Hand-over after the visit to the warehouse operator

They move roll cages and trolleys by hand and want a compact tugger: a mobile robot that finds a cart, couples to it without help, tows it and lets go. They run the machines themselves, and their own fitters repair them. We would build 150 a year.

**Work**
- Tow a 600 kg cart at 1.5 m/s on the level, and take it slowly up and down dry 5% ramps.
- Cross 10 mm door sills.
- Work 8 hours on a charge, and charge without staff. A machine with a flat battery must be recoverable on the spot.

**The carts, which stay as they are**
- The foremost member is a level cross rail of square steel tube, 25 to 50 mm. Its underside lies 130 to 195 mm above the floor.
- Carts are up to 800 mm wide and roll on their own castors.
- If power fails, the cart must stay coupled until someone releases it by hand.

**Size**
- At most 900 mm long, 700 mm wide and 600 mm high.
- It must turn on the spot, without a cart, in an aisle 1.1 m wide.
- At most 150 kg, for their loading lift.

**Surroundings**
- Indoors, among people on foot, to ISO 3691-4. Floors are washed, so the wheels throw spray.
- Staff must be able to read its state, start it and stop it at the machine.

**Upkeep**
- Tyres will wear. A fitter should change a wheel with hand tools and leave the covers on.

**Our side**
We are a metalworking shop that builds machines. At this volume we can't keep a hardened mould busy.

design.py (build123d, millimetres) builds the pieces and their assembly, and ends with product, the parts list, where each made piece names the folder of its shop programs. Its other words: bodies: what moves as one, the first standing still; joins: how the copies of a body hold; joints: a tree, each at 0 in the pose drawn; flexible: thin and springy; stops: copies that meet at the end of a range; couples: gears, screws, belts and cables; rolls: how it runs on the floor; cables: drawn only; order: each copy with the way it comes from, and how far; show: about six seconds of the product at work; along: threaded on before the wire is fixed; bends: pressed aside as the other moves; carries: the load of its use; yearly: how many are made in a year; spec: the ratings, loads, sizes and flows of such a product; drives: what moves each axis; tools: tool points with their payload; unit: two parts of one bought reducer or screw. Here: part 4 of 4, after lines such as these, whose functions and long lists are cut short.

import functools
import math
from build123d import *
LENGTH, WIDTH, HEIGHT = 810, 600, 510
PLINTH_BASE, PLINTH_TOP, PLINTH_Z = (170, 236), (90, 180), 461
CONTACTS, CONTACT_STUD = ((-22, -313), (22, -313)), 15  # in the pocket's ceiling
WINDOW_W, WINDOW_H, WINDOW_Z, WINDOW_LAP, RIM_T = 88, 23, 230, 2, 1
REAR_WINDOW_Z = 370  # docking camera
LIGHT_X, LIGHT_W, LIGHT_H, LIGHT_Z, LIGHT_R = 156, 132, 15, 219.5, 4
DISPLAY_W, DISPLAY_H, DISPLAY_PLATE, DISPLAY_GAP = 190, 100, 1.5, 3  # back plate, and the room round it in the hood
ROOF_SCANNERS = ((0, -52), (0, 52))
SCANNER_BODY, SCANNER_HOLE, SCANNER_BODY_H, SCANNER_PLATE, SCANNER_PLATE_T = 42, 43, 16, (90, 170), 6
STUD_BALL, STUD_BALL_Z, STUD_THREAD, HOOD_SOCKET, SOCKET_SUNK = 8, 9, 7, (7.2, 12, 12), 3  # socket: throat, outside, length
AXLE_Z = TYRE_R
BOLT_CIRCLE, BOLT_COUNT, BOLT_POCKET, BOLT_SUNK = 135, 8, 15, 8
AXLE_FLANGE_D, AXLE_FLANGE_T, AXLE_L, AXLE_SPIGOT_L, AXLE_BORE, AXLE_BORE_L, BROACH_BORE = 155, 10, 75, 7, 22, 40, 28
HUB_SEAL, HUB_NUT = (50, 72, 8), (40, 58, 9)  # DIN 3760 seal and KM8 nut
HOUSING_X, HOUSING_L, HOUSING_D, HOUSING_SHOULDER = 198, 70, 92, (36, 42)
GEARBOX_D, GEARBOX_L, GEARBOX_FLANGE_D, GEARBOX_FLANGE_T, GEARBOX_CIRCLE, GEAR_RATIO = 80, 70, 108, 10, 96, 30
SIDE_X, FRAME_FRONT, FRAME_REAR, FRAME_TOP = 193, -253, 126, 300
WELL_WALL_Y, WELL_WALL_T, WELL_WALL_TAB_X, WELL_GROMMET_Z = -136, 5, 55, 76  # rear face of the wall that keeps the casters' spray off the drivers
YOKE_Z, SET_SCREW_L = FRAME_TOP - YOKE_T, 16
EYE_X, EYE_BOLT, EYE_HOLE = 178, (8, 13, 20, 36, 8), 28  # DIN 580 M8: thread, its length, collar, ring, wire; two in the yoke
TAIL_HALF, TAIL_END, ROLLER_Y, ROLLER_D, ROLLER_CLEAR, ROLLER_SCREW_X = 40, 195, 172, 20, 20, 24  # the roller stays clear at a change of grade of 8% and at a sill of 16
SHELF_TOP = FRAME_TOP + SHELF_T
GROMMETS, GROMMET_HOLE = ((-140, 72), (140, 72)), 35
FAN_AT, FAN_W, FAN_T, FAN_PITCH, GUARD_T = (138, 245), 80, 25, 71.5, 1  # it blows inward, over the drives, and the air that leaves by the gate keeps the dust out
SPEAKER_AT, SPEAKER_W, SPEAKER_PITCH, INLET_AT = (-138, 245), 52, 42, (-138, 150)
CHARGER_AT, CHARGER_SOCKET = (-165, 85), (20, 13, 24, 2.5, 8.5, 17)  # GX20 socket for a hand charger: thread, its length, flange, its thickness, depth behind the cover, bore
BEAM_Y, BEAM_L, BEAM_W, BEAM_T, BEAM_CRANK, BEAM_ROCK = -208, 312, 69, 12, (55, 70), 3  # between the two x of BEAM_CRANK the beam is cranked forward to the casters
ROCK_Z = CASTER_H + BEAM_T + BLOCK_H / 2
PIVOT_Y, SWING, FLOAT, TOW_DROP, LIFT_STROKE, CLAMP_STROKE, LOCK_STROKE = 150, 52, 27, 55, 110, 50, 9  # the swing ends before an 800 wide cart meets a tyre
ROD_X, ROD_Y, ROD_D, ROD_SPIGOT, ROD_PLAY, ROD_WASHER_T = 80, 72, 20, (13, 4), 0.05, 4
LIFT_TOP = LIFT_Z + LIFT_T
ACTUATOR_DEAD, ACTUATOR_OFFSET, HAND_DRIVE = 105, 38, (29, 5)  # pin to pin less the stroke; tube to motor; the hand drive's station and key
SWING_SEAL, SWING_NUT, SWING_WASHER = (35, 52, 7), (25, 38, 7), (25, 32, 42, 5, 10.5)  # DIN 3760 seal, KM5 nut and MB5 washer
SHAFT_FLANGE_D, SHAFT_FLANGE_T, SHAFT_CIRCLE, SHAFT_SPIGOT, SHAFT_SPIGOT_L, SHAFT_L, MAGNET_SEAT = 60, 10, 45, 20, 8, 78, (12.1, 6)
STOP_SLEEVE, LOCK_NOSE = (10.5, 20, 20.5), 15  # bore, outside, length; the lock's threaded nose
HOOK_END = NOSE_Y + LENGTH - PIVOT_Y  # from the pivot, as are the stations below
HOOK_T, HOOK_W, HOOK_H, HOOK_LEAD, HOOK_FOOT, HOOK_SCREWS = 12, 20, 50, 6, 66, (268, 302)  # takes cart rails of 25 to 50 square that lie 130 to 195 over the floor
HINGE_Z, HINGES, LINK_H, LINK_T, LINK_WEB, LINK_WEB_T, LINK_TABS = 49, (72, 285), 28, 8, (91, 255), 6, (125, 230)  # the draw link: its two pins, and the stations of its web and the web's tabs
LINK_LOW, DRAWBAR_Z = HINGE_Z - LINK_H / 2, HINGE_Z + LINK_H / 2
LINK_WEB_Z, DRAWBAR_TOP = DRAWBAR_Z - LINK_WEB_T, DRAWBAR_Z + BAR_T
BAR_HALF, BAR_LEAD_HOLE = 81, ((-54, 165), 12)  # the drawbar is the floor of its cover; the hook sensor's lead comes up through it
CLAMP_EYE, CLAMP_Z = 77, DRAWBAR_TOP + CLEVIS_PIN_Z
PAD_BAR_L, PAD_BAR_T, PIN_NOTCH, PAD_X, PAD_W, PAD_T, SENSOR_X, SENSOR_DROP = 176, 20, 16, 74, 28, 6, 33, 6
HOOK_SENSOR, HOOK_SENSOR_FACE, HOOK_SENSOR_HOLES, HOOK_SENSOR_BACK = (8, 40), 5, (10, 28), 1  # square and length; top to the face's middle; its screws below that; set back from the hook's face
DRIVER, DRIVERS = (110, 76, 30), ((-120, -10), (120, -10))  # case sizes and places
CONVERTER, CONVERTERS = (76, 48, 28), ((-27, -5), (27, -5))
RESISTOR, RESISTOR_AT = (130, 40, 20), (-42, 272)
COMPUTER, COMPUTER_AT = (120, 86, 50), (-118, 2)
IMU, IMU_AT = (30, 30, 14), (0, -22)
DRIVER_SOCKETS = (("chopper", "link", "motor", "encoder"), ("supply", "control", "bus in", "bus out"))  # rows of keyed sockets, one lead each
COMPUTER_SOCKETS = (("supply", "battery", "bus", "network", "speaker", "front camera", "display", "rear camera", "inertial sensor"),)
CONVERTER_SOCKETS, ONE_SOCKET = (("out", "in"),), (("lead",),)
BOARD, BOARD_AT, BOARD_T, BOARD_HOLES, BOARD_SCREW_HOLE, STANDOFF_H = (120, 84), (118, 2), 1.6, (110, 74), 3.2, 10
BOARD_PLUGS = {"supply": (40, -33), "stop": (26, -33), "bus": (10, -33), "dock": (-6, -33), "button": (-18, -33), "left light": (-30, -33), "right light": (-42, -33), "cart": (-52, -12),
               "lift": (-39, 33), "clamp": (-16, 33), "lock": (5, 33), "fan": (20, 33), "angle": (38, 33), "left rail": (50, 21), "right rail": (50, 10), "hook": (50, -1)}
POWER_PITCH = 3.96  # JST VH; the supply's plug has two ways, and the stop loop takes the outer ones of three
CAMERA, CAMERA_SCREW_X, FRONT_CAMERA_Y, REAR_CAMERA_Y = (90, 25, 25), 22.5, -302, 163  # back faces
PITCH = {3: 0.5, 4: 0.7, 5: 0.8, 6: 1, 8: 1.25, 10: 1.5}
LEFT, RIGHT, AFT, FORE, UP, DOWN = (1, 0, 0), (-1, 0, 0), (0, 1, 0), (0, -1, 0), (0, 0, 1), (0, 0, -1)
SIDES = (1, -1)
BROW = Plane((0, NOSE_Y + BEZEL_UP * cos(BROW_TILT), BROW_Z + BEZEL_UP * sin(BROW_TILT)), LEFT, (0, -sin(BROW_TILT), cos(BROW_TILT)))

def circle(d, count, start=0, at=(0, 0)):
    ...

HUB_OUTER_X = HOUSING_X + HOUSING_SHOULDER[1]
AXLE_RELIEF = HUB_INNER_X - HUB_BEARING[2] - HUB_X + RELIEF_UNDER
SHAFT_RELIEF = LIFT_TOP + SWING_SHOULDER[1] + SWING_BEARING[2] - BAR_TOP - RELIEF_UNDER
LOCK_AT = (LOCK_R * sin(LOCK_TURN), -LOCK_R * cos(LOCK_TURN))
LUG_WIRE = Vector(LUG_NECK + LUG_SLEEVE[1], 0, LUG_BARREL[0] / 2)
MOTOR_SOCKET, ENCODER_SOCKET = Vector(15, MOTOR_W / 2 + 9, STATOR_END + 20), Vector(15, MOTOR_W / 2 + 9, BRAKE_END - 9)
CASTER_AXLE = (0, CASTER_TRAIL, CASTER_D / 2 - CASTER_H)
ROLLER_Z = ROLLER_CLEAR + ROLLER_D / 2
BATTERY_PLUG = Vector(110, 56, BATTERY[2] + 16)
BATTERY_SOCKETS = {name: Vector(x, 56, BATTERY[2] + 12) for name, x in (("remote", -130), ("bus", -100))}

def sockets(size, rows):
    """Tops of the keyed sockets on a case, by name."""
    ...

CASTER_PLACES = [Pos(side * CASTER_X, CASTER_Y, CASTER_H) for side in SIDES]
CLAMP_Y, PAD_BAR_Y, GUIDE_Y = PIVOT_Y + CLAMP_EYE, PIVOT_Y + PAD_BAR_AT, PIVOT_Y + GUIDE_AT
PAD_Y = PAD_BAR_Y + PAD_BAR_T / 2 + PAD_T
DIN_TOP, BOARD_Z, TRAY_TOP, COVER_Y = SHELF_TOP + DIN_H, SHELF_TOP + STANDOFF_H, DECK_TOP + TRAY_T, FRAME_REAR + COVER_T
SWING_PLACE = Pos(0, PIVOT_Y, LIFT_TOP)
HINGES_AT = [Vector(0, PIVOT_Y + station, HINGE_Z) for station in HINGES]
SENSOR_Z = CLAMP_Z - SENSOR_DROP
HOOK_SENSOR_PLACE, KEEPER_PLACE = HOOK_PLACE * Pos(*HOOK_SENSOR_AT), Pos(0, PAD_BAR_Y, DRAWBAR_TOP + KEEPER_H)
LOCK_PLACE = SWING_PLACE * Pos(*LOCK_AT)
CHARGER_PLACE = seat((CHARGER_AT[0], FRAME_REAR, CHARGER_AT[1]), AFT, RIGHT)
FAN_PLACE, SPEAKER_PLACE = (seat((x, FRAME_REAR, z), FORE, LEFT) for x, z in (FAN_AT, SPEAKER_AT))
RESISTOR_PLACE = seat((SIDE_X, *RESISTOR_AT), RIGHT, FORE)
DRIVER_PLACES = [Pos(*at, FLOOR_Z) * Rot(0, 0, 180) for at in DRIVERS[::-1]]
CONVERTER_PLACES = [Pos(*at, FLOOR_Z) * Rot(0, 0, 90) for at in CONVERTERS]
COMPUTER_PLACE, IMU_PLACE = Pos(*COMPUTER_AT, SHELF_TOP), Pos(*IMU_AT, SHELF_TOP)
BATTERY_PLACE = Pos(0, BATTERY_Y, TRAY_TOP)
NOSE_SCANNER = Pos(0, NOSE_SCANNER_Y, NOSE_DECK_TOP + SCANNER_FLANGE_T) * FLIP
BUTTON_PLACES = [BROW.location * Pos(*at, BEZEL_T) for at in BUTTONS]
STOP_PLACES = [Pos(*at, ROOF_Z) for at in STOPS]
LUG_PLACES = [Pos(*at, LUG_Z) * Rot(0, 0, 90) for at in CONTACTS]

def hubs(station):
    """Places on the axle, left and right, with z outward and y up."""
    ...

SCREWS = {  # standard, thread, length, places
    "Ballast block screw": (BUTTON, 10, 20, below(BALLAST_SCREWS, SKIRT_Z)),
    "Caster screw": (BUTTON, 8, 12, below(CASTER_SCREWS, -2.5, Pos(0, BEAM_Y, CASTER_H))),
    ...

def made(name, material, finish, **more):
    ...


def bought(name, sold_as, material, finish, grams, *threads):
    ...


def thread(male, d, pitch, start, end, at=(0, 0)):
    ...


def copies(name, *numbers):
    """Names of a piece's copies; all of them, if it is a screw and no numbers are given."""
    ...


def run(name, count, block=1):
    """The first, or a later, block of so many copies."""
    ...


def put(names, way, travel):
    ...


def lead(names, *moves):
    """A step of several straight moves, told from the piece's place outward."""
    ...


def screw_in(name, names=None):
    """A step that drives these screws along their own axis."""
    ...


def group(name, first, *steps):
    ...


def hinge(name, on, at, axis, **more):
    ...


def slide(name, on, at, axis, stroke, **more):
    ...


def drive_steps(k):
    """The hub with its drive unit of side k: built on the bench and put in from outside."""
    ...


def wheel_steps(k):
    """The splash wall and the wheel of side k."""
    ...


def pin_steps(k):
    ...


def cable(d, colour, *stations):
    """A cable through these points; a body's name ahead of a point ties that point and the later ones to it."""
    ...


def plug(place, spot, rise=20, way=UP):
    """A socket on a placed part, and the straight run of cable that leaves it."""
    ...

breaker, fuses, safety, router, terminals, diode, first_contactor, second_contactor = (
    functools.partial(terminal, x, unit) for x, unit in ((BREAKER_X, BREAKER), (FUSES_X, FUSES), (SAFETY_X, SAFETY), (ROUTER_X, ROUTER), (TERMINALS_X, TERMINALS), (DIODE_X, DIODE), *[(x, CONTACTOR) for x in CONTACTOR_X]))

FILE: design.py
def board(name, shift=0, rise=25):
    """A plug of the control board; shift picks one of its two pins."""
    return plug(Pos(*BOARD_AT, BOARD_Z) * Pos(shift, 0), (*BOARD_PLUGS[name], BOARD_T + 6), rise)


def battery(name):
    return plug(BATTERY_PLACE, BATTERY_SOCKETS[name])


def button(k, shift=0, rise=8):
    return plug(BUTTON_PLACES[k], (shift, 0, -37), rise, DOWN)


def computer(name):
    return plug(COMPUTER_PLACE, sockets(COMPUTER, COMPUTER_SOCKETS)[name])


def driver(side, name, shift=0):
    return plug(DRIVER_PLACES[SIDES.index(side)] * Pos(shift, 0), sockets(DRIVER, DRIVER_SOCKETS)[name], 14)


def converter(volts, name):
    return plug(CONVERTER_PLACES[(12, 24).index(volts)], sockets(CONVERTER, CONVERTER_SOCKETS)[name], 14)


def grommet(side, k):
    """Down through a grommet of the shelf, at one of twelve places in it."""
    at = GROMMETS[side > 0]
    x, y = (circle(20, 8, 0, at) + circle(7, 4, 45, at))[k]
    return [(x, y, SHELF_TOP + 15), (x, y, YOKE_Z - 10)]


def to_lift(k, row):
    """From the left grommet to the lift plate; the run between is longest with the lift down."""
    return [*grommet(1, k), (124, 58 + 4 * row, 235), "lift", (101, 84, 124 + 6 * row), (80, 98, 124 + 6 * row)]


def back(points):
    return points[::-1]


# Rails
#   48 V    battery, 30 Ah and 60 A; plus and minus go through the two poles of the 40 A breaker to the fuse block's bars. Two contactors in series, with precharge,
#           feed both drivers on 6 mm2: 2 x 18 A rated, limited to 2 x 28 A.
#   charge  the dock's contacts and the hand charger's socket each feed the bars through an ideal diode and the 25 A fuse, so both are dead to the touch. Nothing on board has to be
#           alive for it: with the battery cut off, either one runs the converters, wakes the battery and charges it
#   24 V    converter, 10 A, behind a 10 A fuse; from the fused terminals: router and roof scanners 2 A; safety controller with contactor coils, nose scanner and brakes 3 A; control board 6.3 A
#   24 V, switched    from the control board through the second pole of both contactors and back: the lift's and the clamp's bridges, 3.6 A each, which run in turn
#   12 V    converter, 10 A, behind a 5 A fuse: computer 2.5 A, and from it the display 0.4 A
#   5 V     computer's USB: two cameras, inertial sensor
# Loads and inputs
#   wheel motors and their brakes     own servo driver, motor cable; encoders: the same driver, encoder cable; braking resistor: left driver's chopper
#   each driver's control cable       safe torque off, the brake's 24 V, and the wheel's speed for the safety controller
#   lift and clamp actuators          a bridge each on the control board, which measures their current; five-core cables bring their positions back; end switches inside the actuators
#   rail sensors, hook sensor         an AND gate on the control board, which holds the clamp's bridge at 0.64 A, 140 N, until all three see steel; the controller can only read them
#   lock solenoid, fan, LED strips    low-side switches on the control board, behind 1.5 A; the lock stays drawn in a stop, when the coupler may be swung
#   lock's switch, swing encoder, the charge diode's signal, upper left button (start)    inputs of the control board; the sensors' supply is fused at 0.5 A
#   nose scanner, rear roof scanner   two-channel inputs of the safety controller. A field asks the drivers to slow at 0.45 m/s2 (0.1 on a descent), on rolling wheels that keep the course;
#           the controller watches this, and at standstill takes the torque off and sets the brakes. The robot starts again 2 s after the field is clear. The fields grow with the speed, to 3 m at 1.5 m/s;
#           with the swing past 20 degrees it keeps to 0.5 m/s. The computer asks for the docking and coupling fields over the network, and gets them only at creeping speed
#   stop buttons                      two-channel inputs too: the same braking (stop category 1), and at standstill, or at once if the drivers fail to slow, both contactors drop: wheels, lift and clamp
#           all lose their supply. This stop latches, and the upper right button resets it. The spring brakes alone give 450 N, less than the tyres' grip, so even a power cut locks no wheel
#   lower left button (brake release)    an input of the safety controller, which alone feeds the brakes. It lifts them, with the torque off, only on a fresh press at standstill and for 30 s at most,
#           with no stop latched, the hook sensor's second output showing no cart, and the wheels under 0.3 m/s. With a flat battery the hand charger powers it
#   roof scanners: powered ports of the router; cameras, display, inertial sensor, speaker, the battery's CAN: computer; lower right button: the battery's on and off
#   CAN     computer, right driver, left driver, control board, in a chain
CABLES = [  # all
    # 48 V
    *[cable(6, colour, *plug(BATTERY_PLACE, BATTERY_PLUG + (x, 0, 0), 25), (140 + x, -40, 402), (170 + x, 70, 402), *back(breaker(pole))) for pole, colour, x in (("plus", "red", -9), ("minus", "black", 9))],
    cable(6, "red", *breaker("plus", True), (150, 166, 392), *back(fuses("plus"))),
    cable(6, "black", *breaker("minus", True), (154, 168, 404), *back(fuses("minus"))),
    cable(6, "red", *fuses("drives"), (132, 114, 394), *back(first_contactor("48 V"))),
    cable(6, "red", *first_contactor("48 V", True), (95, 166, 396), *back(second_contactor("48 V", True))),
    cable(6, "red", *second_contactor("48 V"), (96, 98, 398), (124, 84, 378), *grommet(1, 3), (150, 70, 170), (158, 42, 122), *back(driver(1, "supply", 4))),
    cable(6, "black", *fuses("drive return"), (142, 96, 384), (140, 82, 368), *grommet(1, 2), (160, 74, 170), (168, 44, 122), *back(driver(1, "supply", -4))),
    cable(9, "red", *driver(1, "link"), (126, -33, 118), (100, -30, 122), (-32, 4, 122), (-60, 12, 118), *back(driver(-1, "supply"))),
    cable(6, "white", *driver(1, "chopper"), (166, -49, 135), (164, -51, 215), (140, -46, 262), *back(plug(RESISTOR_PLACE, sockets(RESISTOR, ONE_SOCKET)["lead"], 15))),
    *[cable(9, "orange", *driver(side, "motor"), (side * 112, -49, 135), (side * 102, -50, 215), (side * 96, side * 10 - 38, 256), (side * 84, side * 14 - 14, 264), *back(plug(hub, MOTOR_SOCKET, 20, AFT))) for side, hub in zip(SIDES, hubs(HOUSING_X))],
    cable(5, "orange", *fuses("charge"), (128, 179, 414), (-20, 178, 433), (-132, 176, 424), *back(diode("plus"))),
    cable(5, "black", *fuses("charge return"), (122, 184, 404), (-20, 185, 426), (-136, 183, 422), (-162, 176, 408), *back(diode("minus"))),
    cable(5, "orange", *diode("dock plus"), (-157, 95, 390), (-149, 81, 368), *grommet(-1, 3), (-144, 68, 170), (-126, 30, 112), (-24, -4, 108), (-8, -60, 98), (-5, -120, WELL_GROMMET_Z), (-5, -160, WELL_GROMMET_Z),
          (-12, -240, 82), *back(plug(LUG_PLACES[0], LUG_WIRE, 15, LEFT))),
    cable(5, "black", *diode("dock minus"), (-166, 96, 392), (-153, 93, 372), (-141, 86, 348), *grommet(-1, 2), (-146, 86, 250), (-150, 76, 170), (-148, 36, 102), (-146, 4, 90), (-128, -10, 86), (-56, -5, 86), (-14, -6, 88), (1, -26, 92), (7, -60, 97), (5, -120, WELL_GROMMET_Z), (5, -160, WELL_GROMMET_Z),
          (12, -240, 82), *back(plug(LUG_PLACES[1], LUG_WIRE, 15, LEFT))),
    cable(5, "orange", *diode("socket"), (-178, 90, 390), (-168, 68, 372), (-150, 63, 348), *grommet(-1, 5), (-162, 62, 190), (-168, 66, 112), *back(plug(CHARGER_PLACE, (0, 0, -CHARGER_SOCKET[4]), 24, DOWN))),
    cable(6, "red", *fuses("to 24 V"), (130, 94, 386), (141, 76, 364), *grommet(1, 8), (134, 60, 170), (120, 34, 118), (40, 22, 114), *back(converter(24, "in"))),
    cable(5, "red", *fuses("to 12 V"), (135, 93, 380), (137, 76, 358), *grommet(1, 9), (128, 62, 170), (118, 37, 108), (40, 33, 106), (-20, 22, 112), *back(converter(12, "in"))),
    # 24 V and 12 V
    cable(6, "red", *converter(24, "out"), (-15, -18, 114), (-114, 32, 106), (-126, 60, 165), *back(grommet(-1, 0)), (-130, 74, 358), (-130, 92, 378), *back(terminals("in"))),

    cable(6, "red", *converter(12, "out"), (-66, -14, 112), (-134, 32, 116), (-152, 62, 170), *back(grommet(-1, 4)), (-156, 68, 378), (-165, 50, 398), *back(computer("supply"))),
    cable(4, "red", *terminals("safety", rise=50), (-118, 170, 414), (-100, 170, 422), *back(safety("supply"))),
    cable(4, "red", *terminals("router", rise=40), (-116, 178, 408), *back(router("supply", rise=14))),
    cable(6, "red", *terminals("board"), (-148, 70, 404), (-120, 0, 410), (120, -12, 380), *back(board("supply"))),
    cable(3, "red", *board("stop", -POWER_PITCH), (128, 10, 388), (106, 88, 390), *back(first_contactor("24 V"))),
    cable(3, "red", *first_contactor("24 V", True), (83, 176, 392), *back(second_contactor("24 V", True))),
    cable(3, "red", *second_contactor("24 V"), (84, 100, 406), (112, 72, 402), (138, 4, 384), *back(board("stop", POWER_PITCH))),
    # stop circuit
    cable(4, "yellow", *safety("coil 1"), (-25, 166, 424), (68, 162, 406), *back(first_contactor("coil", True))),
    cable(4, "yellow", *safety("coil 2"), (-32, 172, 428), (32, 171, 404), *back(second_contactor("coil", True))),
    cable(5, "yellow", *safety("right driver"), (-108, 96, 418), (-130, 68, 380), *grommet(-1, 7), (-124, 56, 170), (-114, 36, 120), *back(driver(-1, "control"))),
    cable(5, "yellow", *safety("left driver"), (-106, 102, 424), (-132, 82, 384), *grommet(-1, 1), (-130, 68, 170), (-116, 46, 130), (-90, 36, 122), (90, 30, 120), (124, 21, 118), *back(driver(1, "control"))),
    cable(5, "yellow", *safety("nose scanner"), (-102, 100, 431), (-132, 54, 422), (-176, -60, 376), (-184, -130, 352), (-183, -222, 316), (-120, -254, 306), (-52, -262, 308), (-46, -268, 250), (-25, -280, 208),
          *back(plug(NOSE_SCANNER, (0, 0, -SCANNER_BODY_H), 10, DOWN))),
    cable(4, "yellow", *safety("roof scanner"), (-58, 150, 431), (-48, 100, 437), (-26, 54, 437), (-12, 44, PLINTH_Z - SCANNER_BODY_H)),
    cable(5, "yellow", *safety("right stop", rise=14), (-60, 90, 409), (-64, 50, 410), (-160, -70, 392), (-184, -104, 378), *back(plug(STOP_PLACES[0], (0, 0, -41), 15, DOWN))),
    cable(5, "yellow", *safety("left stop", rise=14), (-46, 90, 409), (-52, 36, 412), (-20, 2, 416), (52, -6, 416), (150, -76, 416), (174, -100, 380), *back(plug(STOP_PLACES[1], (0, 0, -41), 15, DOWN))),
    cable(4, "yellow", *safety("reset", rise=14), (-53, 90, 405), (-58, 40, 402), (-84, -60, 392), (-108, -176, 356), *back(button(1, rise=12))),
    cable(4, "yellow", *safety("release", rise=14), (-42, 92, 402), (-46, 50, 396), (-52, 20, 394), (-16, -8, 394), (44, -10, 396), (72, -90, 386), (88, -150, 368), (104, -216, 348), (112, -234, 320), *back(button(2))),
    cable(3, "yellow", *board("cart"), (58, 16, 366), (60, 96, 386), (30, 130, 400), (-24, 156, 414), (-38, 168, 416), *back(safety("cart", rise=14))),
    cable(4, "blue", *router("safety"), (-100, 165, 428), *back(safety("network"))),
    # signals
    *[cable(5, "green", *driver(side, "encoder"), (side * 84, -26, 114), (side * 60, -46, 126), (side * 42, -47, 208), (side * 26, -20, 246), *back(plug(hub, ENCODER_SOCKET, 16, AFT))) for side, hub in zip(SIDES, hubs(HOUSING_X))],
    cable(4, "violet", *computer("bus"), (-143, 46, 394), (-140, 61, 372), *grommet(-1, 6), (-136, 54, 170), (-126, 38, 122), *back(driver(-1, "bus in"))),
    cable(4, "violet", *driver(-1, "bus out"), (-128, 4, 116), (-60, 0, 112), (0, 8, 112), (108, 4, 114), *back(driver(1, "bus in"))),
    cable(4, "violet", *driver(1, "bus out"), (116, 34, 119), (138, 52, 134), (144, 55, 165), *back(grommet(1, 7)), (146, 56, 368), (134, -8, 368), *back(board("bus"))),
    cable(4, "violet", *battery("bus"), (-118, -50, 392), (-148, 5, 396), *back(computer("battery"))),
    cable(3, "black", *battery("remote"), (-132, -130, 378), (-132, -216, 352), (-128, -234, 320), *back(button(0))),
    cable(5, "blue", *computer("network"), (-126, 70, 412), *back(router("computer"))),
    cable(5, "blue", *router("front scanner"), (-112, 70, 430), (-72, -38, 424), (-18, -54, 424), (*ROOF_SCANNERS[0], PLINTH_Z - SCANNER_BODY_H)),
    cable(5, "blue", *router("rear scanner"), (-86, 101, 430), (-56, 80, 439), (-24, 64, 439), (-12, 60, PLINTH_Z - SCANNER_BODY_H)),
    cable(4, "black", *computer("inertial sensor"), (-36, 8, 384), *back(plug(IMU_PLACE, sockets(IMU, ONE_SOCKET)["lead"]))),
    cable(4, "black", *computer("rear camera"), (-56, 56, 392), (-38, 100, 378), (-38, 145, REAR_WINDOW_Z), (-38, REAR_CAMERA_Y, REAR_WINDOW_Z)),
    cable(3, "white", *computer("speaker"), (-126, 52, 390), (-137, 72, 362), *grommet(-1, 8), (-138, 78, 252), (SPEAKER_AT[0], FRAME_REAR - 31, SPEAKER_AT[1])),
    cable(4, "black", *computer("front camera"), (-124, -24, 392), (-174, -90, 348), (-175, -215, 322), (-120, -238, 304), (-60, -250, 305), (-43, -272, 290), (-42, -284, 245), (-40, FRONT_CAMERA_Y, WINDOW_Z)),
    cable(6, "black", *computer("display"), (-70, -30, 402), (-20, -150, 372), *back(plug(BROW.location, (0, 20, -DISPLAY_PLATE - 9), 15, DOWN))),
    cable(3, "black", *board("dock"), (92, -18, 370), (-100, -10, 392), (-178, 60, 404), *back(diode("signal"))),
    cable(3, "black", *board("button"), (88, -62, 388), (104, -176, 358), *back(button(3, rise=12))),
    *[cable(2, colour, *board(name, side * (k - 1.5)), (side * 50 + 36, -70, 392 + k), (side * 110, -130, 372 + k), (side * 174, -180, 354 + k), (side * (178 + k), -246, 314), (side * (182 + k), -270, 250), (side * (182 + k), -281 + 0.8 * k, 225), (side * (188 + k), -293 + 0.8 * k, LIGHT_Z))
      for side, name in zip(SIDES, ("left light", "right light")) for k, colour in ((0, "red"), (3, "black"))],
    cable(3, "black", *board("fan"), (146, 56, 354), *grommet(1, 0), (160, 80, 235), (162, 90, 192), (162, 108, 184), (162, FRAME_REAR - FAN_T / 2, 194), (162, FRAME_REAR - FAN_T / 2, FAN_AT[1] - FAN_W / 2)),
    # coupler: each lead is bowed between swing and drawbar, where the span is widest with the link down, and each rail sensor's ends in a loop under the cover that takes the clamp's stroke
    cable(5, "black", *board("lift"), (72, 34, 380), (ACTUATOR_OFFSET + 14, 36, 394), (ACTUATOR_OFFSET, ROD_Y - 22, 395)),
    cable(4, "black", *board("lock"), (128, 52, 356), *to_lift(5, 0), (68, 100, 122), (LOCK_AT[0] + 12.5, PIVOT_Y + LOCK_AT[1], 120)),
    cable(4, "grey", *board("angle"), (148, 50, 358), *to_lift(6, 1), (46, 112, 158), (28, 124, 165), (16, 135, 165)),
    cable(5, "black", *board("clamp"), (116, 56, 356), *to_lift(4, 2), (44, 122, 160), (28, 140, 175), (12, PIVOT_Y + 4, 179), "swing", (28, 176, 174),
          "jaw", (40, 204, 130), (32, 222, 108), (30, CLAMP_Y + 14, 106)),
    *[cable(3, "grey", *board(name), (156, 46, 360), *to_lift(k, k - 7), (46, 128, 148 + k), (26, 146, 174), (4 * side, PIVOT_Y + 10, 175), "swing", (side * 10, 180, 174),
            "jaw", (side * 12, 206, 142), (side * 10, 240, 127), (side * 12, 270, 125), (side * 28, 282, 125), (side * 56, 280, 125), (side * 70, 296, 125), (side * 58, 311, 125), (side * 37, 321, 123),
            (side * 34, 337, 110), "clamp", (side * SENSOR_X, PAD_Y - 48, SENSOR_Z + 2), (side * SENSOR_X, PAD_Y - 36, SENSOR_Z))
      for side, name, k in ((1, "left rail", 10), (-1, "right rail", 11))],
    cable(3, "grey", *board("hook"), (162, 48, 362), *to_lift(1, 5), (46, 134, 166), (22, 144, 182), (-6, PIVOT_Y + 2, 180), "swing", (-26, 176, 174),
          "jaw", (-38, 204, 134), (-42, 244, 96), (-50, 296, 88), *[(BAR_LEAD_HOLE[0][0], PIVOT_Y + BAR_LEAD_HOLE[0][1] + y, z) for y, z in ((-3, DRAWBAR_TOP), (3, DRAWBAR_Z), (20, DRAWBAR_Z - 4), (100, DRAWBAR_Z - 3))],
          (-50, 428, 64), (-40, 442, 69), (-39, 458, 66), (-32, 467, 52), (-21, 468, 46), *back(plug(HOOK_SENSOR_PLACE, (0, HOOK_SENSOR_FACE - HOOK_SENSOR[1], -HOOK_SENSOR[0] / 2), 5, FORE))),
]

STEEL, FRAME_PAINT, SKIRT_GREY = "mild steel S235", "#3a3c3f paint", "#8b8e91 plastic"
DRIVE_UNIT = "geared servo 48 V 750 W 3000 rpm, 2.39 N m, planetary gearbox 30:1, 24 V brake 1.3 N m, 17-bit encoder"
LIFT_UNIT = f"electric linear actuator 24 V, 750 N, 20 mm/s, stroke {LIFT_STROKE}, self-locking, with end switches, position potentiometer and hand drive"
CLAMP_UNIT = f"electric linear actuator 24 V, 1500 N, 10 mm/s, stroke {CLAMP_STROKE}, rear eye turned 90 degrees, self-locking, with end switches, position potentiometer and hand drive"
LOCK_UNIT = f"solenoid locking bolt 24 V 8 W, M16 nose, 8 mm pin, stroke {LOCK_STROKE}, spring-engaged, with position switch"
CASTER_UNIT = "swivel castor with sealed bearings, 75 mm polyurethane wheel, 100 high, 75 kg"
ROLLER_UNIT = "fixed castor, 20 x 22 polyamide roller, 60 kg"
LUG_UNIT = "crimp ring terminal M6, yellow, 4-6 mm2"
FAN_UNIT = "brushless cooling fan 80 mm, 24 V 2 W"
BUTTON_UNIT = "panel push button 19 mm, momentary, flush, 5 A"
STOP_UNIT = "emergency stop button 16 mm, 28 mm head, twist release, two break contacts 24 V 3 A"
HUB_UNIT, SWING_UNIT = "taper roller bearing 32008, 40 x 68 x 19", "taper roller bearing 30205, 25 x 52 x 16.25"
SIDE_NAMES = tuple(enumerate(("left", "right"), 1))
OUTWARD, INWARD = BROW.z_dir, -BROW.z_dir
SHOW_LIFT, TOW_ANGLE = 80, round(math.degrees(math.asin(TOW_DROP / (HINGES[1] - HINGES[0]))), 1)

product = {
    "name": "Elfin 600E compact tugger robot",
    "yearly": 150,
    "pieces": {
        **made("Hood", "ABS", "#f4f5f6 paint"),
        **made("Skirt", "ABS", SKIRT_GREY),
        **made("Slot liner", "ABS", SKIRT_GREY),
        **made("Skirt rail", "ABS", "black plastic"),
        **made("Left cheek stay", "PA12", "white plastic"),
        **made("Right cheek stay", "PA12", "white plastic"),
        **made("Hood boss", "ABS", "white plastic"),
        **made("Charging pocket", "PA12", "#2a2a2c plastic"),
        **made("Charging contact", "copper", "nickel", threads=[thread(True, 6, 1, CONTACT_STUD, 2)]),
        **made("Bezel", "PC", "#2c2d30 plastic"),
        **made("Light diffuser", "resin", "#10e8f0 plastic"),
        **made("Window rim", "stainless steel 304", "stainless steel"),
        **made("Window pane", "acrylic", "#141416 plastic"),  # black to the eye, clear to the cameras' infrared
        **made("Scanner plate", STEEL, "zinc steel"),
        **made("Mast post", "aluminium 6061-T6", "aluminium"),
        **made("Stop backing ring", "stainless steel 304", "stainless steel"),
        **made("Floor plate", STEEL, FRAME_PAINT),
        **made("Side plate", STEEL, FRAME_PAINT),
        **made("Bulkhead", STEEL, FRAME_PAINT),
        **made("Caster rib", STEEL, FRAME_PAINT),
        **made("Caster wall", STEEL, FRAME_PAINT),
        **made("Rod yoke", STEEL, FRAME_PAINT),
        **made("Battery deck", STEEL, FRAME_PAINT),
        **made("Nose deck", STEEL, FRAME_PAINT),
        **made("Ballast block", STEEL, FRAME_PAINT),
        **made("Shelf", "aluminium 5052-H32", "aluminium"),
        **made("Splash wall", "aluminium 5052-H32", "#2b2b2d paint"),
        **made("Rear cover", "steel DC01", "#8b8e91 paint"),
        **made("Battery tray", "steel DC01", "zinc steel"),
        **made("Battery strap", STEEL, "zinc steel"),
        **made("Front camera bracket", "aluminium 5052-H32", "aluminium"),
        **made("Rear camera bracket", "aluminium 5052-H32", "aluminium"),
        **made("Caster beam", STEEL, "zinc steel"),
        **made("Pivot block", STEEL, "blackened steel"),
        **made("Pivot pin", "steel C45", "blackened steel"),
        **made("Hub housing", "aluminium 6061-T6", "aluminium"),
        **made("Axle", "steel C45", "blackened steel", threads=[thread(True, HUB_NUT[0], 1.5, -AXLE_L, AXLE_RELIEF - 3)]),
        **made("Wheel core", "aluminium A356", "#2b2b2d paint"),
        **made("Tread", "rubber", "#6c6e70 rubber"),
        **made("Wheel face", "aluminium 5052-H32", "#85878a paint"),
        **made("Hub cap", "aluminium 6061-T6", "#85878a paint"),
        **made("Guide rod", "steel C45", "chrome"),
        **made("Guide sleeve", "aluminium 6061-T6", "aluminium"),
        **made("Lift plate", "structural steel S355", "zinc steel"),
        **made("Crosshead", "structural steel S355", "zinc steel"),
        **made("Rod block", "structural steel S355", "zinc steel"),
        **made("Clevis", STEEL, "zinc steel"),
        **made("Clevis pin", "steel C45", "blackened steel"),
        **made("Swing housing", "steel C45", "blackened steel"),
        **made("Swing shaft", "steel C45", "blackened steel", threads=[thread(True, SWING_NUT[0], 1.5, SHAFT_L, SHAFT_RELIEF + 3)]),
        **made("Stop sleeve", "steel C45", "blackened steel"),
        **made("Swing plate", "structural steel S355", "zinc steel"),
        **made("Swing lug", "structural steel S355", "zinc steel"),
        **made("Link bar", "structural steel S355", "zinc steel"),
        **made("Link web", "structural steel S355", "zinc steel"),
        **made("Drawbar", "structural steel S355", "zinc steel"),
        **made("Drawbar ear", "structural steel S355", "zinc steel"),
        **made("Hook", "steel C45", "blackened steel"),
        **made("Pad bar", "aluminium 6061-T6", "aluminium"),
        **made("Pad", "rubber", "black rubber"),
        **made("Keeper", "structural steel S355", "zinc steel"),
        **made("Clamp rod", "steel C45", "chrome"),
        **made("Guide block", "aluminium 6061-T6", "aluminium"),
        **made("Drawbar cover", "steel DC01", "#8b8e91 paint"),
        **made("Jaw guard", "steel DC01", "#8b8e91 paint"),
        **made("Control board", "FR4", "green"),

        **bought("Gearbox", DRIVE_UNIT, "steel", "blackened steel", 1500),
        **bought("Gearbox shaft", DRIVE_UNIT, "steel", "bright steel", 1050),
        **bought("Motor stator", DRIVE_UNIT, "aluminium, electrical steel and copper", "black paint", 1700),
        **bought("Motor rotor", DRIVE_UNIT, "steel and magnets", "bright steel", 850),
        **bought("Motor brake", DRIVE_UNIT, "steel and copper", "black paint", 750),
        **bought("Motor encoder", DRIVE_UNIT, "plastic and FR4", "black plastic", 140),
        **bought("Key", "parallel key DIN6885 A 6 x 6 x 28, steel C45", "steel C45", "bright steel", 7.5),
        **bought("Hub bearing outer ring", HUB_UNIT, "bearing steel 100Cr6", "ground steel", 89),
        **bought("Hub bearing inner ring", HUB_UNIT, "bearing steel 100Cr6", "ground steel", 181),
        **bought("Hub seal", "rotary shaft seal 50 x 72 x 8, type A, nbr", "rubber", "black rubber", 37),
        **bought("Axle washer", "tab washer DIN 5406 MB8, 40 x 62 x 1.25", "steel", "bright steel", 12),
        **bought("Axle nut", "slotted round nut DIN 981 KM8, M40 x 1.5", "steel", "bright steel", 85, thread(False, HUB_NUT[0], 1.5, 0, HUB_NUT[2])),
        **bought("Caster plate", CASTER_UNIT, "zinc steel", "zinc steel", 153),
        **bought("Caster fork", CASTER_UNIT, "zinc steel", "zinc steel", 194),
        **bought("Caster wheel", CASTER_UNIT, "polyurethane", "#55575a plastic", 87),
        **bought("Tail roller bracket", ROLLER_UNIT, "zinc steel", "zinc steel", 65),
        **bought("Tail roller", ROLLER_UNIT, "PA6", "black plastic", 8),
        **bought("Pivot bush", "flanged sintered bush 12 x 18 x 12, flange 24 x 3", "sintered bronze", "bronze", 15),
        **bought("Beam buffer", "rubber buffer 20 x 20, one M6 stud 7 mm", "rubber", "black rubber", 14, thread(True, 6, 1, 0, -7)),
        **bought("Shear pin", "slotted spring pin ISO 8752 5 x 20, heavy duty, 17.54 kN", "spring steel", "oiled spring steel", 1.9),
        **bought("Encoder magnet", "diametric encoder magnet in a 12 x 6 aluminium carrier", "aluminium and neodymium", "aluminium", 2.3),
        **bought("Rod washer", "heavy washer DIN7349 M8, 21 x 4, zinc steel", "zinc steel", "zinc steel", 9),
        **bought("Eye bolt", "eye bolt DIN580 M8, 140 kg, steel C15E, zinc-plated", "forged steel C15E", "zinc steel", 47, thread(True, EYE_BOLT[0], PITCH[8], 0, -EYE_BOLT[1])),
        **bought("Ball stud", "ball stud, 8 mm ball, M5 x 7", "zinc steel", "zinc steel", 4.5, thread(True, 5, PITCH[5], 0, -STUD_THREAD)),
        **bought("Hood socket", "rubber socket for an 8 mm ball stud, 12 x 12, EPDM", "rubber", "black rubber", 1),
        "Gate brush": {"bought": "self-adhesive strip brush, polyamide bristles 60 long", "material": "PA6", "finish": "black plastic", "grams": 10, "flexible": True},
        **bought("Lift bush", "wrapped composite bush 20 x 23 x 20", "steel, bronze and PTFE", "tin-plated steel", 15),
        **bought("Clamp bush", "wrapped composite bush 16 x 18 x 15", "steel, bronze and PTFE", "tin-plated steel", 6),
        **bought("Lift actuator", LIFT_UNIT, "aluminium and zinc", "aluminium", 460),
        **bought("Lift actuator motor", LIFT_UNIT, "steel", "black paint", 273),
        **bought("Lift actuator rod", LIFT_UNIT, "stainless steel", "chrome", 290),
        **bought("Clamp actuator", CLAMP_UNIT, "aluminium and zinc", "aluminium", 400),
        **bought("Clamp actuator motor", CLAMP_UNIT, "steel", "black paint", 273),
        **bought("Clamp actuator rod", CLAMP_UNIT, "stainless steel", "chrome", 210),
        **bought("Swing bearing outer ring", SWING_UNIT, "bearing steel 100Cr6", "ground steel", 50),
        **bought("Swing bearing inner ring", SWING_UNIT, "bearing steel 100Cr6", "ground steel", 100),
        **bought("Swing seal", "rotary shaft seal 35 x 52 x 7, type A, nbr", "rubber", "black rubber", 18),
        **bought("Swing washer", "tab washer DIN 5406 MB5, 25 x 42 x 1.25", "steel", "bright steel", 6),
        **bought("Swing nut", "slotted round nut DIN 981 KM5, M25 x 1.5", "steel", "bright steel", 28, thread(False, SWING_NUT[0], 1.5, 0, SWING_NUT[2])),
        **bought("Swing encoder", "absolute magnetic angle sensor 24 V, 0 to 10 V, 68 mm flange", "aluminium", "aluminium", 80),
        **bought("Lock solenoid", LOCK_UNIT, "steel and copper", "zinc steel", 125, thread(True, 16, 1.5, 0, -LOCK_NOSE)),
        **bought("Lock pin", LOCK_UNIT, "steel", "bright steel", 25),
        **bought("Rail sensor", "inductive proximity sensor M8 x 1, 24 V PNP, 3 mm", "stainless steel", "stainless steel", 12, thread(True, 8, 1, 0, -30)),
        **bought("Hook sensor", "inductive proximity sensor 8 x 8 x 40, flush, sensing at the side, 24 V PNP, make and break outputs, 3 mm", "zinc", "nickel", 14),
        **bought("Sensor nut", "thin hex nut M8x1, 13 across flats, 4 high", "brass", "nickel", 3.2, thread(False, 8, 1, 0, 4)),
        **bought("Servo driver", "servo driver 48 V, 20 A, 40 A peak, CANopen, safe stop 1 and safe torque off, brake chopper", "aluminium and FR4", "black paint", 380),
        **bought("Converter 24 V", "DC-DC converter 48 V to 24 V, 240 W", "aluminium and FR4", "aluminium", 230),
        **bought("Converter 12 V", "DC-DC converter 48 V to 12 V, 120 W", "aluminium and FR4", "aluminium", 210),
        **bought("Braking resistor", "aluminium-clad braking resistor 5 ohm, 200 W", "aluminium", "aluminium", 290),
        **bought("Battery", "lithium iron phosphate battery 48 V 30 Ah, 1536 Wh, 60 A, with fuse, protection board, thermistors, remote on-off input, CAN and two handles", "steel case and cells", "#23406e paint", 15800),
        **bought("Strap pad", "self-adhesive EPDM foam strip 40 x 5", "foam", "black rubber", 9),
        **bought("Cable lug", LUG_UNIT, "copper, tinned", "tin", 1.9),
        **bought("Cable lug sleeve", LUG_UNIT, "pvc", "yellow plastic", 0.2),
        **bought("Fan guard", "pressed steel finger guard for an 80 mm fan", "zinc steel", "zinc steel", 22),
        **bought("Fan frame", FAN_UNIT, "pbt, glass-filled", "black plastic", 44),
        **bought("Fan rotor", FAN_UNIT, "pbt, glass-filled", "dark grey plastic", 30),
        **bought("Speaker", "splash-proof loudspeaker 52 mm, 8 ohm 5 W", "steel and ferrite", "black paint", 110),
        **bought("Grommet", "rubber grommet for a 35 hole in a 5 panel, bore 28", "rubber", "black rubber", 6),
        **bought("Computer", "fanless embedded computer 12 V 30 W, CAN, Ethernet, USB 3, HDMI, audio amplifier", "aluminium and FR4", "dark grey paint", 800),
        **bought("Inertial sensor", "inertial measurement unit, USB 5 V", "aluminium", "#b02020 paint", 35),
        **bought("Standoff", "brass board pillar M3, 10 high, with 6 mm stud", "brass", "brass", 2.2, thread(True, 3, 0.5, 0, -6), thread(False, 3, 0.5, STANDOFF_H, STANDOFF_H - 7)),
        **bought("DIN rail", "top-hat rail EN 60715 35 x 7.5, 150 long", "zinc steel", "zinc steel", 53),
        **bought("Main breaker", "DC circuit breaker, two poles, 60 V 40 A, for 35 mm rail", "PA6", "light grey plastic", 230),
        **bought("Contactor", "DC contactor, one pole 48 V 60 A and one 24 V 10 A, 24 V coil, mirror contact and precharge, for 35 mm rail", "PA6", "light grey plastic", 260),
        **bought("Charge diode", "ideal-diode module, two inputs of 60 V 25 A, with a contact that signals a live input, for 35 mm rail", "PA6", "light grey plastic", 190),
        **bought("Charger socket", "circular panel socket GX20, two pins, 10 A", "zinc and plastic", "nickel", 18, thread(True, CHARGER_SOCKET[0], 1, 0, CHARGER_SOCKET[1])),
        **bought("Charger socket nut", "hex lock nut M20x1, 23 across flats, 2 high", "brass", "nickel", 2.4, thread(False, CHARGER_SOCKET[0], 1, 0, 2)),
        **bought("Fuse block", "distribution block 60 V 63 A, plus and minus bars, with fuses of 25 A, 10 A and 5 A, for 35 mm rail", "PA6", "dark grey plastic", 140),
        **bought("Safety controller", "two-channel safety controller 24 V 3 W, with speed and ramp monitor, delayed outputs, brake outputs, reset input and Ethernet, for 35 mm rail", "PA6", "yellow plastic", 300),
        **bought("Router", "Wi-Fi router and Ethernet switch 24 V 6 W, with powered ports, for 35 mm rail", "aluminium and FR4", "dark grey paint", 280),
        **bought("Terminal block", "distribution terminal block 24 V 20 A, with fuses of 3 A and 2 A, for 35 mm rail", "PA6", "grey plastic", 90),
        **bought("Camera", "stereo depth camera 90 x 25 x 25, USB 3, 5 V 2 W", "aluminium and glass", "dark grey paint", 75, *[thread(False, 3, 0.5, 0, 6, (side * CAMERA_SCREW_X, 0)) for side in SIDES]),
        **bought("Nose scanner", "2D laser scanner 24 V 3 W, with switchable fields and two field outputs", "PC and aluminium", "#151517 plastic", 190),
        **bought("Roof scanner", "2D navigation laser scanner 24 V 3 W, powered over Ethernet, with switchable fields and two field outputs", "PC and aluminium", "#151517 plastic", 160),
        **bought("Display", "7 inch touch display 12 V 4 W, HDMI", "glass and steel", "#0c0c0e plastic", 290),
        **bought("LED strip", "flexible LED strip 24 V 2 W, cyan, self-adhesive", "FR4 and silicone", "white plastic", 5),
        **bought("Panel button", BUTTON_UNIT, "stainless steel 304", "stainless steel", 22, thread(True, 19, 1, 0, -18)),
        **bought("Panel button cap", BUTTON_UNIT, "stainless steel 304", "stainless steel", 3.6),
        **bought("Panel button nut", "hex lock nut M19x1, 22 across flats, 2.5 high", "brass", "nickel", 3.2, thread(False, 19, 1, 0, 2.5)),
        **bought("Stop button", STOP_UNIT, "PA6 and brass", "#2a2a2c plastic", 18, thread(True, 16, 1, 0, -12)),
        **bought("Stop button head", STOP_UNIT, "PA6", "#e01818 plastic", 8),
        **bought("Stop button nut", "hex lock nut M16x1, 19 across flats, 2.5 high", "brass", "nickel", 2.6, thread(False, 16, 1, 0, 2.5)),
        **{name: {"bought": standard} for name, standard in (
            ("Pivot clip", "DIN6799 10"), ("Clevis clip", "DIN6799 7"), ("Fan nut", "ISO10511 M4"), ("Speaker nut", "ISO10511 M3"), ("Contact nut", "ISO4035 M6"), ("Lug nut", "ISO7040 M6"),
            ("Pocket insert", "INSERT M4x6"), ("Skirt insert", "INSERT M5x8"), ("Bezel insert", "INSERT M3x4"), ("Rod set screw", f"ISO4026 M6x{SET_SCREW_L}"))},
        **{name: {"bought": f"{standard} M{d}x{length}", **({"finish": "blackened steel"} if name in ("Wheel bolt", "Roof scanner screw") else {})} for name, (standard, d, length, _) in SCREWS.items()},
    },
    "bodies": {
        "frame": ["Floor plate-1"],
        **{f"{side} wheel": [*(f"{name}-{k}" for name in ("Axle", "Axle washer", "Axle nut", "Gearbox shaft", "Key", "Wheel core", "Tread", "Wheel face", "Hub cap")),
                             *run("Hub bearing inner ring", 2, k), *run("Wheel bolt", BOLT_COUNT, k)] for k, side in SIDE_NAMES},
        **{f"{side} rotor": [f"Motor rotor-{k}"] for k, side in SIDE_NAMES},
        "caster beam": ["Caster beam-1", "Pivot block-1", *run("Pivot bush", 2), *run("Caster plate", 2), *copies("Pivot block screw"), *copies("Caster screw")],
        **{f"{side} swivel": [f"Caster fork-{k}"] for k, side in SIDE_NAMES},
        **{f"{side} caster": [f"Caster wheel-{k}"] for k, side in SIDE_NAMES},
        "tail roller": ["Tail roller-1"],
        "lift": ["Lift plate-1", *run("Guide sleeve", 2), *run("Lift bush", 4), *copies("Sleeve screw"), "Rod block-1", *copies("Rod block screw"), "Clevis pin-2", "Clevis clip-2", "Lift actuator rod-1",
                 "Swing housing-1", *copies("Swing housing screw"), *run("Swing bearing outer ring", 2), "Swing seal-1", "Swing encoder-1", *copies("Swing encoder screw"), "Stop sleeve-1", "Stop screw-1", "Lock solenoid-1"],
        "lock": ["Lock pin-1"],
        "swing": ["Swing shaft-1", *run("Swing bearing inner ring", 2), "Swing washer-1", "Swing nut-1", "Encoder magnet-1", "Swing plate-1", *run("Swing lug", 2), *run("Pivot bush", 2, 2), *copies("Swing plate screw")],
        "float": ["Link web-1", *run("Link bar", 2), *copies("Pivot pin", 2, 3), *copies("Pivot clip", 2, 3)],
        "jaw": ["Drawbar-1", *run("Drawbar ear", 2), *run("Pivot bush", 2, 3), *run("Shear pin", 2), "Hook-1", *copies("Hook screw"), "Hook sensor-1", *copies("Hook sensor screw"),
                "Guide block-1", *run("Clamp bush", 4), *copies("Guide screw"), "Clevis-1", "Clevis pin-3", "Clevis clip-3", *copies("Clevis screw"),
                "Clamp actuator-1", "Clamp actuator motor-1", "Drawbar cover-1", *copies("Drawbar cover screw")],
        "clamp": ["Pad bar-1", *run("Pad", 2), *run("Clamp rod", 2), *run("Rail sensor", 2), *run("Sensor nut", 2), "Clamp actuator rod-1", "Clevis pin-4", "Clevis clip-4", "Jaw guard-1", "Keeper-1", *copies("Keeper screw")],
        "fan": ["Fan rotor-1"],
        **{f"stop {k}": [f"Stop button head-{k}"] for k in (1, 2)},
        **{f"button {k}": [f"Panel button cap-{k}"] for k in (1, 2, 3, 4)},
    },
    "joins": [
        *[[name, f"Side plate-{k}", "weld"] for k in (1, 2) for name in ("Floor plate-1", "Bulkhead-1", "Caster rib-1", "Caster wall-1", "Battery deck-1", "Rod yoke-1")],
        ["Caster rib-1", "Battery deck-1", "weld"], ["Battery deck-1", "Bulkhead-1", "weld"], ["Nose deck-1", "Bulkhead-1", "weld"], ["Caster wall-1", "Floor plate-1", "weld"],
        *[join for k in (1, 2) for join in (
            [f"Swing lug-{k}", "Swing plate-1", "weld"], [f"Link bar-{k}", "Link web-1", "weld"], [f"Drawbar ear-{k}", "Drawbar-1", "weld"],
            [f"Pivot bush-{k}", "Pivot block-1", "press"], [f"Pivot bush-{k + 2}", f"Swing lug-{k}", "press"], [f"Pivot bush-{k + 4}", f"Drawbar ear-{k}", "press"],
            [f"Shear pin-{k}", "Drawbar-1", "press"], [f"Shear pin-{k}", "Clevis-1", "press"], [f"Clamp rod-{k}", "Pad bar-1", "press"], [f"Gate brush-{k}", "Rear cover-1", "glue"])],
        *[[f"Hub bearing {ring} ring-{n}", f"{seat_name}-{(n + 1) // 2}", "press"] for n in (1, 2, 3, 4) for ring, seat_name in (("outer", "Hub housing"), ("inner", "Axle"))],
        *[join for k in (1, 2) for join in (
            [f"Hub seal-{k}", f"Hub housing-{k}", "press"], [f"Tread-{k}", f"Wheel core-{k}", "overmould"], [f"Wheel face-{k}", f"Wheel core-{k}", "glue"], [f"Hub cap-{k}", f"Wheel core-{k}", "glue"],
            [f"Swing bearing outer ring-{k}", "Swing housing-1", "press"], [f"Swing bearing inner ring-{k}", "Swing shaft-1", "press"], [f"Pad-{k}", "Pad bar-1", "glue"],
            [f"Cable lug sleeve-{k}", f"Cable lug-{k}", "crimp"], [f"Grommet-{k}", "Shelf-1", "snap"], [f"Contactor-{k}", "DIN rail-1", "snap"], [f"Pocket insert-{k}", "Charging pocket-1", "press"],
            [f"Skirt rail-{k}", "Skirt-1", "glue"], [f"Hood boss-{k}", "Hood-1", "glue"], [f"Light diffuser-{k}", "Hood-1", "glue"], [f"LED strip-{k}", f"Light diffuser-{k}", "glue"],
            [f"Window rim-{k}", "Hood-1", "glue"], [f"Window pane-{k}", f"Window rim-{k}", "glue"])],
        *[join for n in (1, 2, 3, 4) for join in (
            [f"Lift bush-{n}", f"Guide sleeve-{2 - n % 2}", "press"], [f"Clamp bush-{n}", "Guide block-1", "press"],
            [f"Hood socket-{n}", f"Hood boss-{(n + 1) // 2}", "glue"], [f"Hood socket-{n}", f"Ball stud-{n}", "snap"])],
        *[join for n in range(1, 7) for join in ([f"Skirt insert-{n}", f"Skirt rail-{(n + 2) // 3}", "press"], [f"Bezel insert-{n}", "Bezel-1", "press"])],
        ["Swing seal-1", "Swing housing-1", "press"], ["Encoder magnet-1", "Swing shaft-1", "glue"], ["Strap pad-1", "Battery strap-1", "glue"], *[[name, "Skirt-1", "glue"] for name in ("Slot liner-1", "Left cheek stay-1", "Right cheek stay-1")],
        ["Grommet-3", "Caster wall-1", "snap"], *[[name, "DIN rail-1", "snap"] for name in ("Main breaker-1", "Fuse block-1")],
        *[[name, "DIN rail-2", "snap"] for name in ("Safety controller-1", "Router-1", "Terminal block-1", "Charge diode-1")],
    ],
    "joints": [
        *[hinge(f"{side} wheel", "frame", (SIDES[k - 1] * HUB_OUTER_X, 0, AXLE_Z), LEFT) for k, side in SIDE_NAMES],
        *[hinge(f"{side} rotor", "frame", (SIDES[k - 1] * (HOUSING_X - GEARBOX_L), 0, AXLE_Z), LEFT) for k, side in SIDE_NAMES],
        hinge("caster beam", "frame", (0, BEAM_Y, ROCK_Z), AFT, range=[-BEAM_ROCK, BEAM_ROCK], holds_by="load"),  # it follows an uneven floor
        *[hinge(f"{side} swivel", "caster beam", CASTER_PLACES[k - 1].position, UP) for k, side in SIDE_NAMES],
        *[hinge(f"{side} caster", f"{side} swivel", CASTER_PLACES[k - 1].position + CASTER_AXLE, LEFT) for k, side in SIDE_NAMES],
        hinge("tail roller", "frame", (0, ROLLER_Y, ROLLER_Z), LEFT),
        slide("lift", "frame", (0, ROD_Y, LIFT_TOP), UP, LIFT_STROKE),
        slide("lock", "lift", LOCK_PLACE.position, UP, LOCK_STROKE),
        hinge("swing", "lift", SWING_PLACE.position, UP, range=[-SWING, SWING], after={"lock": LOCK_STROKE}, holds_by="load"),
        hinge("float", "swing", HINGES_AT[0], LEFT, range=[0, FLOAT], after={"jaw": FLOAT}, holds_by="load"),  # the cart's rail moves it, and the jaw with it
        hinge("jaw", "float", HINGES_AT[1], RIGHT, range=[0, FLOAT], holds_by="load"),  # the clamped rail keeps the drawbar level
        slide("clamp", "jaw", (0, PAD_BAR_Y, CLAMP_Z), AFT, CLAMP_STROKE),
        hinge("fan", "frame", FAN_PLACE.position, AFT),
        # the stop heads latch and are twisted free, and the panel buttons spring back, all inside their bought units
        *[slide(f"stop {k}", "frame", place.position, DOWN, 2.5, holds_by=[f"Stop button head-{k}", f"Stop button-{k}"]) for k, place in enumerate(STOP_PLACES, 1)],
        *[slide(f"button {k}", "frame", place.position, INWARD, 2.5, holds_by=[f"Panel button cap-{k}", f"Panel button-{k}"]) for k, place in enumerate(BUTTON_PLACES, 1)],
    ],
    "stops": [
        *[{"joint": "caster beam", "at": -SIDES[k - 1] * BEAM_ROCK, "between": ["Caster beam-1", f"Beam buffer-{k}"]} for k in (1, 2)],
        *[{"joint": "swing", "at": side * SWING, "between": ["Swing plate-1", "Stop sleeve-1"]} for side in SIDES],
        *[{"joint": "float", "at": at, "between": ["Link web-1", "Swing lug-1"]} for at in (0, FLOAT)],
        {"joint": "jaw", "at": 0, "between": ["Drawbar-1", "Link web-1"]}, {"joint": "jaw", "at": FLOAT, "between": ["Drawbar ear-1", "Link web-1"]},
    ],
    "bends": [[brush, name] for brush in run("Gate brush", 2) for name in ("Swing encoder-1", "Swing housing-1", "Lift plate-1")],
    "couples": [{"follows": f"{side} rotor", "drive": f"{side} wheel", "ratio": GEAR_RATIO, "between": [f"Motor rotor-{k}", f"Gearbox shaft-{k}"], "unit": True} for k, side in SIDE_NAMES],
    "rolls": {"along": list(FORE), "wheels": [*[[f"{side} wheel", f"Tread-{k}"] for k, side in SIDE_NAMES], *[[f"{side} caster", f"Caster wheel-{k}"] for k, side in SIDE_NAMES]]},
    "drives": [
        *[{"joint": f"{side} wheel", "by": [f"Motor stator-{k}", f"Motor rotor-{k}"], "rated": 64, "peak": 100, "speed": 500, "brake": True} for k, side in SIDE_NAMES],
        {"joint": "lift", "by": ["Lift actuator-1", "Lift actuator rod-1"], "rated": 750, "peak": 1000, "speed": 20, "brake": True},
        {"joint": "clamp", "by": ["Clamp actuator-1", "Clamp actuator rod-1"], "rated": 1500, "peak": 1800, "speed": 10, "brake": True},
        {"joint": "lock", "by": ["Lock solenoid-1", "Lock pin-1"], "rated": 8, "peak": 15, "speed": 100},
    ],
    "tools": [{"on": "Hook-1", "at": [0, PIVOT_Y + HOOK_END - HOOK_T, CLAMP_Z], "payload_kg": 10}],  # the rated 600 kg is towed on the cart's own wheels (see carries); this is what may lie on the hook
    "cables": CABLES,
    "order": [
        {"put": ["Floor plate-1"]}, put("Caster wall-1", UP, 10), put("Side plate-2", RIGHT, 20),
        *[put(name, LEFT, 420) for name in ("Bulkhead-1", "Caster rib-1", "Battery deck-1", "Rod yoke-1")], put("Side plate-1", LEFT, 20), put("Nose deck-1", FORE, 100),
        put("Grommet-3", FORE, 12), put(run("Ballast block", 2), AFT, 260), screw_in("Ballast block screw"), put(run("Ball stud", 4), UP, 10),
        put(run("Beam buffer", 2), DOWN, 120),
        group("caster beam", "Pivot block-1", put("Pivot bush-1", AFT, 15), put("Pivot bush-2", FORE, 15), put("Caster beam-1", DOWN, 10), screw_in("Pivot block screw"),
              *[put([f"Caster plate-{k}", f"Caster fork-{k}", f"Caster wheel-{k}"], DOWN, 20) for k in (1, 2)], screw_in("Caster screw")),
        put("@caster beam", DOWN, 100), put("Pivot pin-1", AFT, 102), put("Pivot clip-1", DOWN, 40),
        put(["Tail roller bracket-1", "Tail roller-1"], DOWN, 20), screw_in("Tail roller screw"),
        put([*run("Servo driver", 2), "Converter 12 V-1", "Converter 24 V-1"], UP, 260), screw_in("Floor case screw"),
        *drive_steps(1), *drive_steps(2),
        group("pad bar", "Pad bar-1", put(run("Clamp rod", 2), FORE, 25), put(run("Rail sensor", 2), AFT, 40), put(run("Sensor nut", 2), FORE, 15), put(run("Pad", 2), AFT, 10)),
        group("guide", "Guide block-1", put(run("Clamp bush", 2), AFT, 20), put(run("Clamp bush", 2, 2), FORE, 20)),

        group("drawbar", "Drawbar-1", put(run("Drawbar ear", 2), DOWN, 10), put("Pivot bush-5", LEFT, 15), put("Pivot bush-6", RIGHT, 15),
              put("Clevis-1", UP, 70), screw_in("Clevis screw"), put(run("Shear pin", 2), DOWN, 25), put("@guide", UP, 10), screw_in("Guide screw"),
              put(["Clamp actuator-1", "Clamp actuator motor-1", "Clamp actuator rod-1"], UP, 60), *pin_steps(3), put("@pad bar", AFT, 160), *pin_steps(4),
              put("Hook-1", DOWN, 100), screw_in("Hook screw"), put("Hook sensor-1", AFT, 20), screw_in("Hook sensor screw"), put("Drawbar cover-1", UP, 80),
              screw_in("Drawbar cover screw", run("Drawbar cover screw", 2)), screw_in("Drawbar cover screw", run("Drawbar cover screw", 2, 2)),
              put("Jaw guard-1", UP, 70), put("Keeper-1", UP, 10), screw_in("Keeper screw")),
        group("draw link", "Link web-1", put("Link bar-1", LEFT, 15), put("Link bar-2", RIGHT, 15),
              lead("@drawbar", (0, 0, 6), (0, 15, 0), (0, 0, 40)), put("Pivot pin-3", LEFT, 102), put("Pivot clip-3", UP, 25)),
        group("swing", "Swing housing-1", put(["Swing bearing outer ring-1", "Swing bearing inner ring-1"], DOWN, 35), put(["Swing bearing outer ring-2", "Swing bearing inner ring-2"], UP, 40),
              put("Swing seal-1", DOWN, 12), put("Swing shaft-1", DOWN, 80), put("Swing washer-1", UP, 25), put("Swing nut-1", UP, 25), put("Encoder magnet-1", UP, 12), put("Swing encoder-1", UP, 10), screw_in("Swing encoder screw")),
        group("fork", "Swing plate-1", put("Swing lug-1", LEFT, 10), put("Swing lug-2", RIGHT, 10), put("Pivot bush-3", LEFT, 15), put("Pivot bush-4", RIGHT, 15)),
        group("sleeve 1", "Guide sleeve-1", put("Lift bush-1", DOWN, 25), put("Lift bush-3", UP, 25)),
        group("sleeve 2", "Guide sleeve-2", put("Lift bush-2", DOWN, 25), put("Lift bush-4", UP, 25)),
        group("coupler", "Lift plate-1", put("@sleeve 1", UP, 15), put("@sleeve 2", UP, 15), screw_in("Sleeve screw"), put("Rod block-1", UP, 10), screw_in("Rod block screw"),
              put(["Lift actuator-1", "Lift actuator motor-1", "Lift actuator rod-1"], UP, 30), *pin_steps(2),
              put("@swing", UP, 30), screw_in("Swing housing screw"), put("Stop sleeve-1", DOWN, 15), screw_in("Stop screw"), put(["Lock solenoid-1", "Lock pin-1"], UP, 30),
              put("@fork", DOWN, 80), screw_in("Swing plate screw")),
        put("@coupler", AFT, 160), put(run("Guide rod", 2), UP, 380), put(run("Rod set screw", 2), AFT, 30), put(run("Rod washer", 2), DOWN, 10), screw_in("Rod screw"),
        group("rear cover", "Rear cover-1", put(["Fan frame-1", "Fan rotor-1"], FORE, 10), put("Fan guard-1", FORE, 10), screw_in("Fan screw"), put(run("Fan nut", 4), FORE, 10),
              put("Speaker-1", FORE, 10), screw_in("Speaker screw"), put(run("Speaker nut", 4), FORE, 35), put("Charger socket-1", FORE, 20), put("Charger socket nut-1", AFT, 15),
              put(run("Gate brush", 2), AFT, 10)),
        put("@rear cover", AFT, 170), screw_in("Rear cover screw"),
        put("Battery tray-1", UP, 200), lead("Braking resistor-1", (-20, 0, 0), (0, 0, 80)), screw_in("Resistor screw"), put("Battery-1", UP, 160),
        group("strap", "Battery strap-1", put("Strap pad-1", DOWN, 10)), put("@strap", UP, 200), screw_in("Strap screw"),
        group("shelf", "Shelf-1", put(run("Grommet", 2), UP, 12), put(["Computer-1", "Inertial sensor-1", "Rear camera bracket-1"], UP, 60), screw_in("Shelf case screw"),
              put("Camera-2", AFT, 40), screw_in("Camera screw", run("Camera screw", 2, 2)), put(run("Standoff", 4), UP, 12), put("Control board-1", UP, 10), screw_in("Board screw"),
              put(run("Mast post", 4), UP, 10), screw_in("Mast screw", run("Mast screw", 4)),
              put(run("DIN rail", 2), UP, 50), screw_in("DIN rail screw"), put(["Main breaker-1", *run("Contactor", 2), "Fuse block-1", "Safety controller-1", "Router-1", "Terminal block-1", "Charge diode-1"], UP, 50)),
        put("@shelf", UP, 150), screw_in("Shelf screw"), put(run("Eye bolt", 2), UP, 20),
        put("Crosshead-1", UP, 25), screw_in("Crosshead screw"), *pin_steps(1),
        group("scanners", "Scanner plate-1", put(run("Standoff", 12)[4:], UP, 12), put(run("Roof scanner", 2), UP, 25), screw_in("Roof scanner screw")),
        put("@scanners", UP, 20), screw_in("Mast screw", run("Mast screw", 4, 2)),
        *wheel_steps(1), *wheel_steps(2),
        group("charging pocket", "Charging pocket-1", put(run("Pocket insert", 2), DOWN, 10), lead(run("Charging contact", 2), (0, 0, -16), (0, -40, 0)), put(run("Contact nut", 2), UP, 18),
              put([*run("Cable lug", 2), *run("Cable lug sleeve", 2)], UP, 15), put(run("Lug nut", 2), UP, 15)),
        put("@charging pocket", FORE, 60), screw_in("Pocket screw"),
        group("skirt", "Skirt-1", put("Slot liner-1", AFT, 200), put(run("Skirt rail", 2), AFT, 200), put(run("Skirt insert", 6), DOWN, 20),
              put(["Left cheek stay-1", "Right cheek stay-1"], AFT, 130)),
        put("@skirt", FORE, 220), screw_in("Skirt screw"), screw_in("Stay screw"),
        put("Nose scanner-1", UP, 200), screw_in("Nose scanner screw"),
        group("front camera", "Front camera bracket-1", put("Camera-1", FORE, 10), screw_in("Camera screw", run("Camera screw", 2))),
        put("@front camera", UP, 100), screw_in("Camera bracket screw"),
        group("bezel", "Bezel-1", put(run("Bezel insert", 6), INWARD, 8), put("Display-1", INWARD, 10), screw_in("Display screw")),
        group("hood", "Hood-1", put(run("Hood boss", 2), DOWN, 40), put(run("Hood socket", 4), DOWN, 20), put(run("Light diffuser", 2), AFT, 60), put(run("LED strip", 2), AFT, 60),
              put("Window rim-1", FORE, 10), put("Window pane-1", AFT, 20), put("Window rim-2", AFT, 10), put("Window pane-2", FORE, 20),
              put("@bezel", OUTWARD, 20), screw_in("Bezel screw"), *[put([f"Panel button-{k}", f"Panel button cap-{k}"], OUTWARD, 45) for k in (1, 2, 3, 4)], put(run("Panel button nut", 4), INWARD, 35),
              *[put([f"Stop button-{k}", f"Stop button head-{k}"], UP, 50) for k in (1, 2)], put(run("Stop backing ring", 2), DOWN, 50), put(run("Stop button nut", 2), DOWN, 50)),
        put("@hood", UP, 350), screw_in("Hood screw"),
        put("@draw link", AFT, 80), put("Pivot pin-2", LEFT, 102), put("Pivot clip-2", UP, 25),
    ],
    "show": [
        {"move": {"roll": -250}, "seconds": 1.2},
        {"move": {"lift": SHOW_LIFT}, "seconds": 0.8},
        {"move": {"lock": LOCK_STROKE}, "seconds": 0.2},
        {"move": {"clamp": 40}, "seconds": 0.6},
        {"move": {"lift": SHOW_LIFT - TOW_DROP, "float": TOW_ANGLE, "jaw": TOW_ANGLE}, "seconds": 0.5},
        {"move": {"roll": 650}, "seconds": 1.6},
        {"move": {"roll": 900, "swing": 40}, "seconds": 1},
        {"move": {"roll": 1150, "swing": -25}, "seconds": 1.2},
    ],
    # A 600 kg cart on a 5% ramp takes 50 N m a wheel. With the link aimed for the climb, 990 N or more rest on the drive wheels, which then need a friction of 0.57, and 125 N or more on the casters.
    # Aimed for the descent they bear 875 N or more, and hold the ramp's 360 N at a friction of 0.41 without the cart's drag. Ramps are taken at 0.5 m/s, with the swing within 20 degrees.
    "carries": [{"on": ["Hook-1"], "newtons": 500, "way": list(AFT)}],
    "spec": {"size": [WIDTH, LENGTH, HEIGHT], "grams": 120000, "volts": 48, "watts": 180, "run_hours": 8},
}
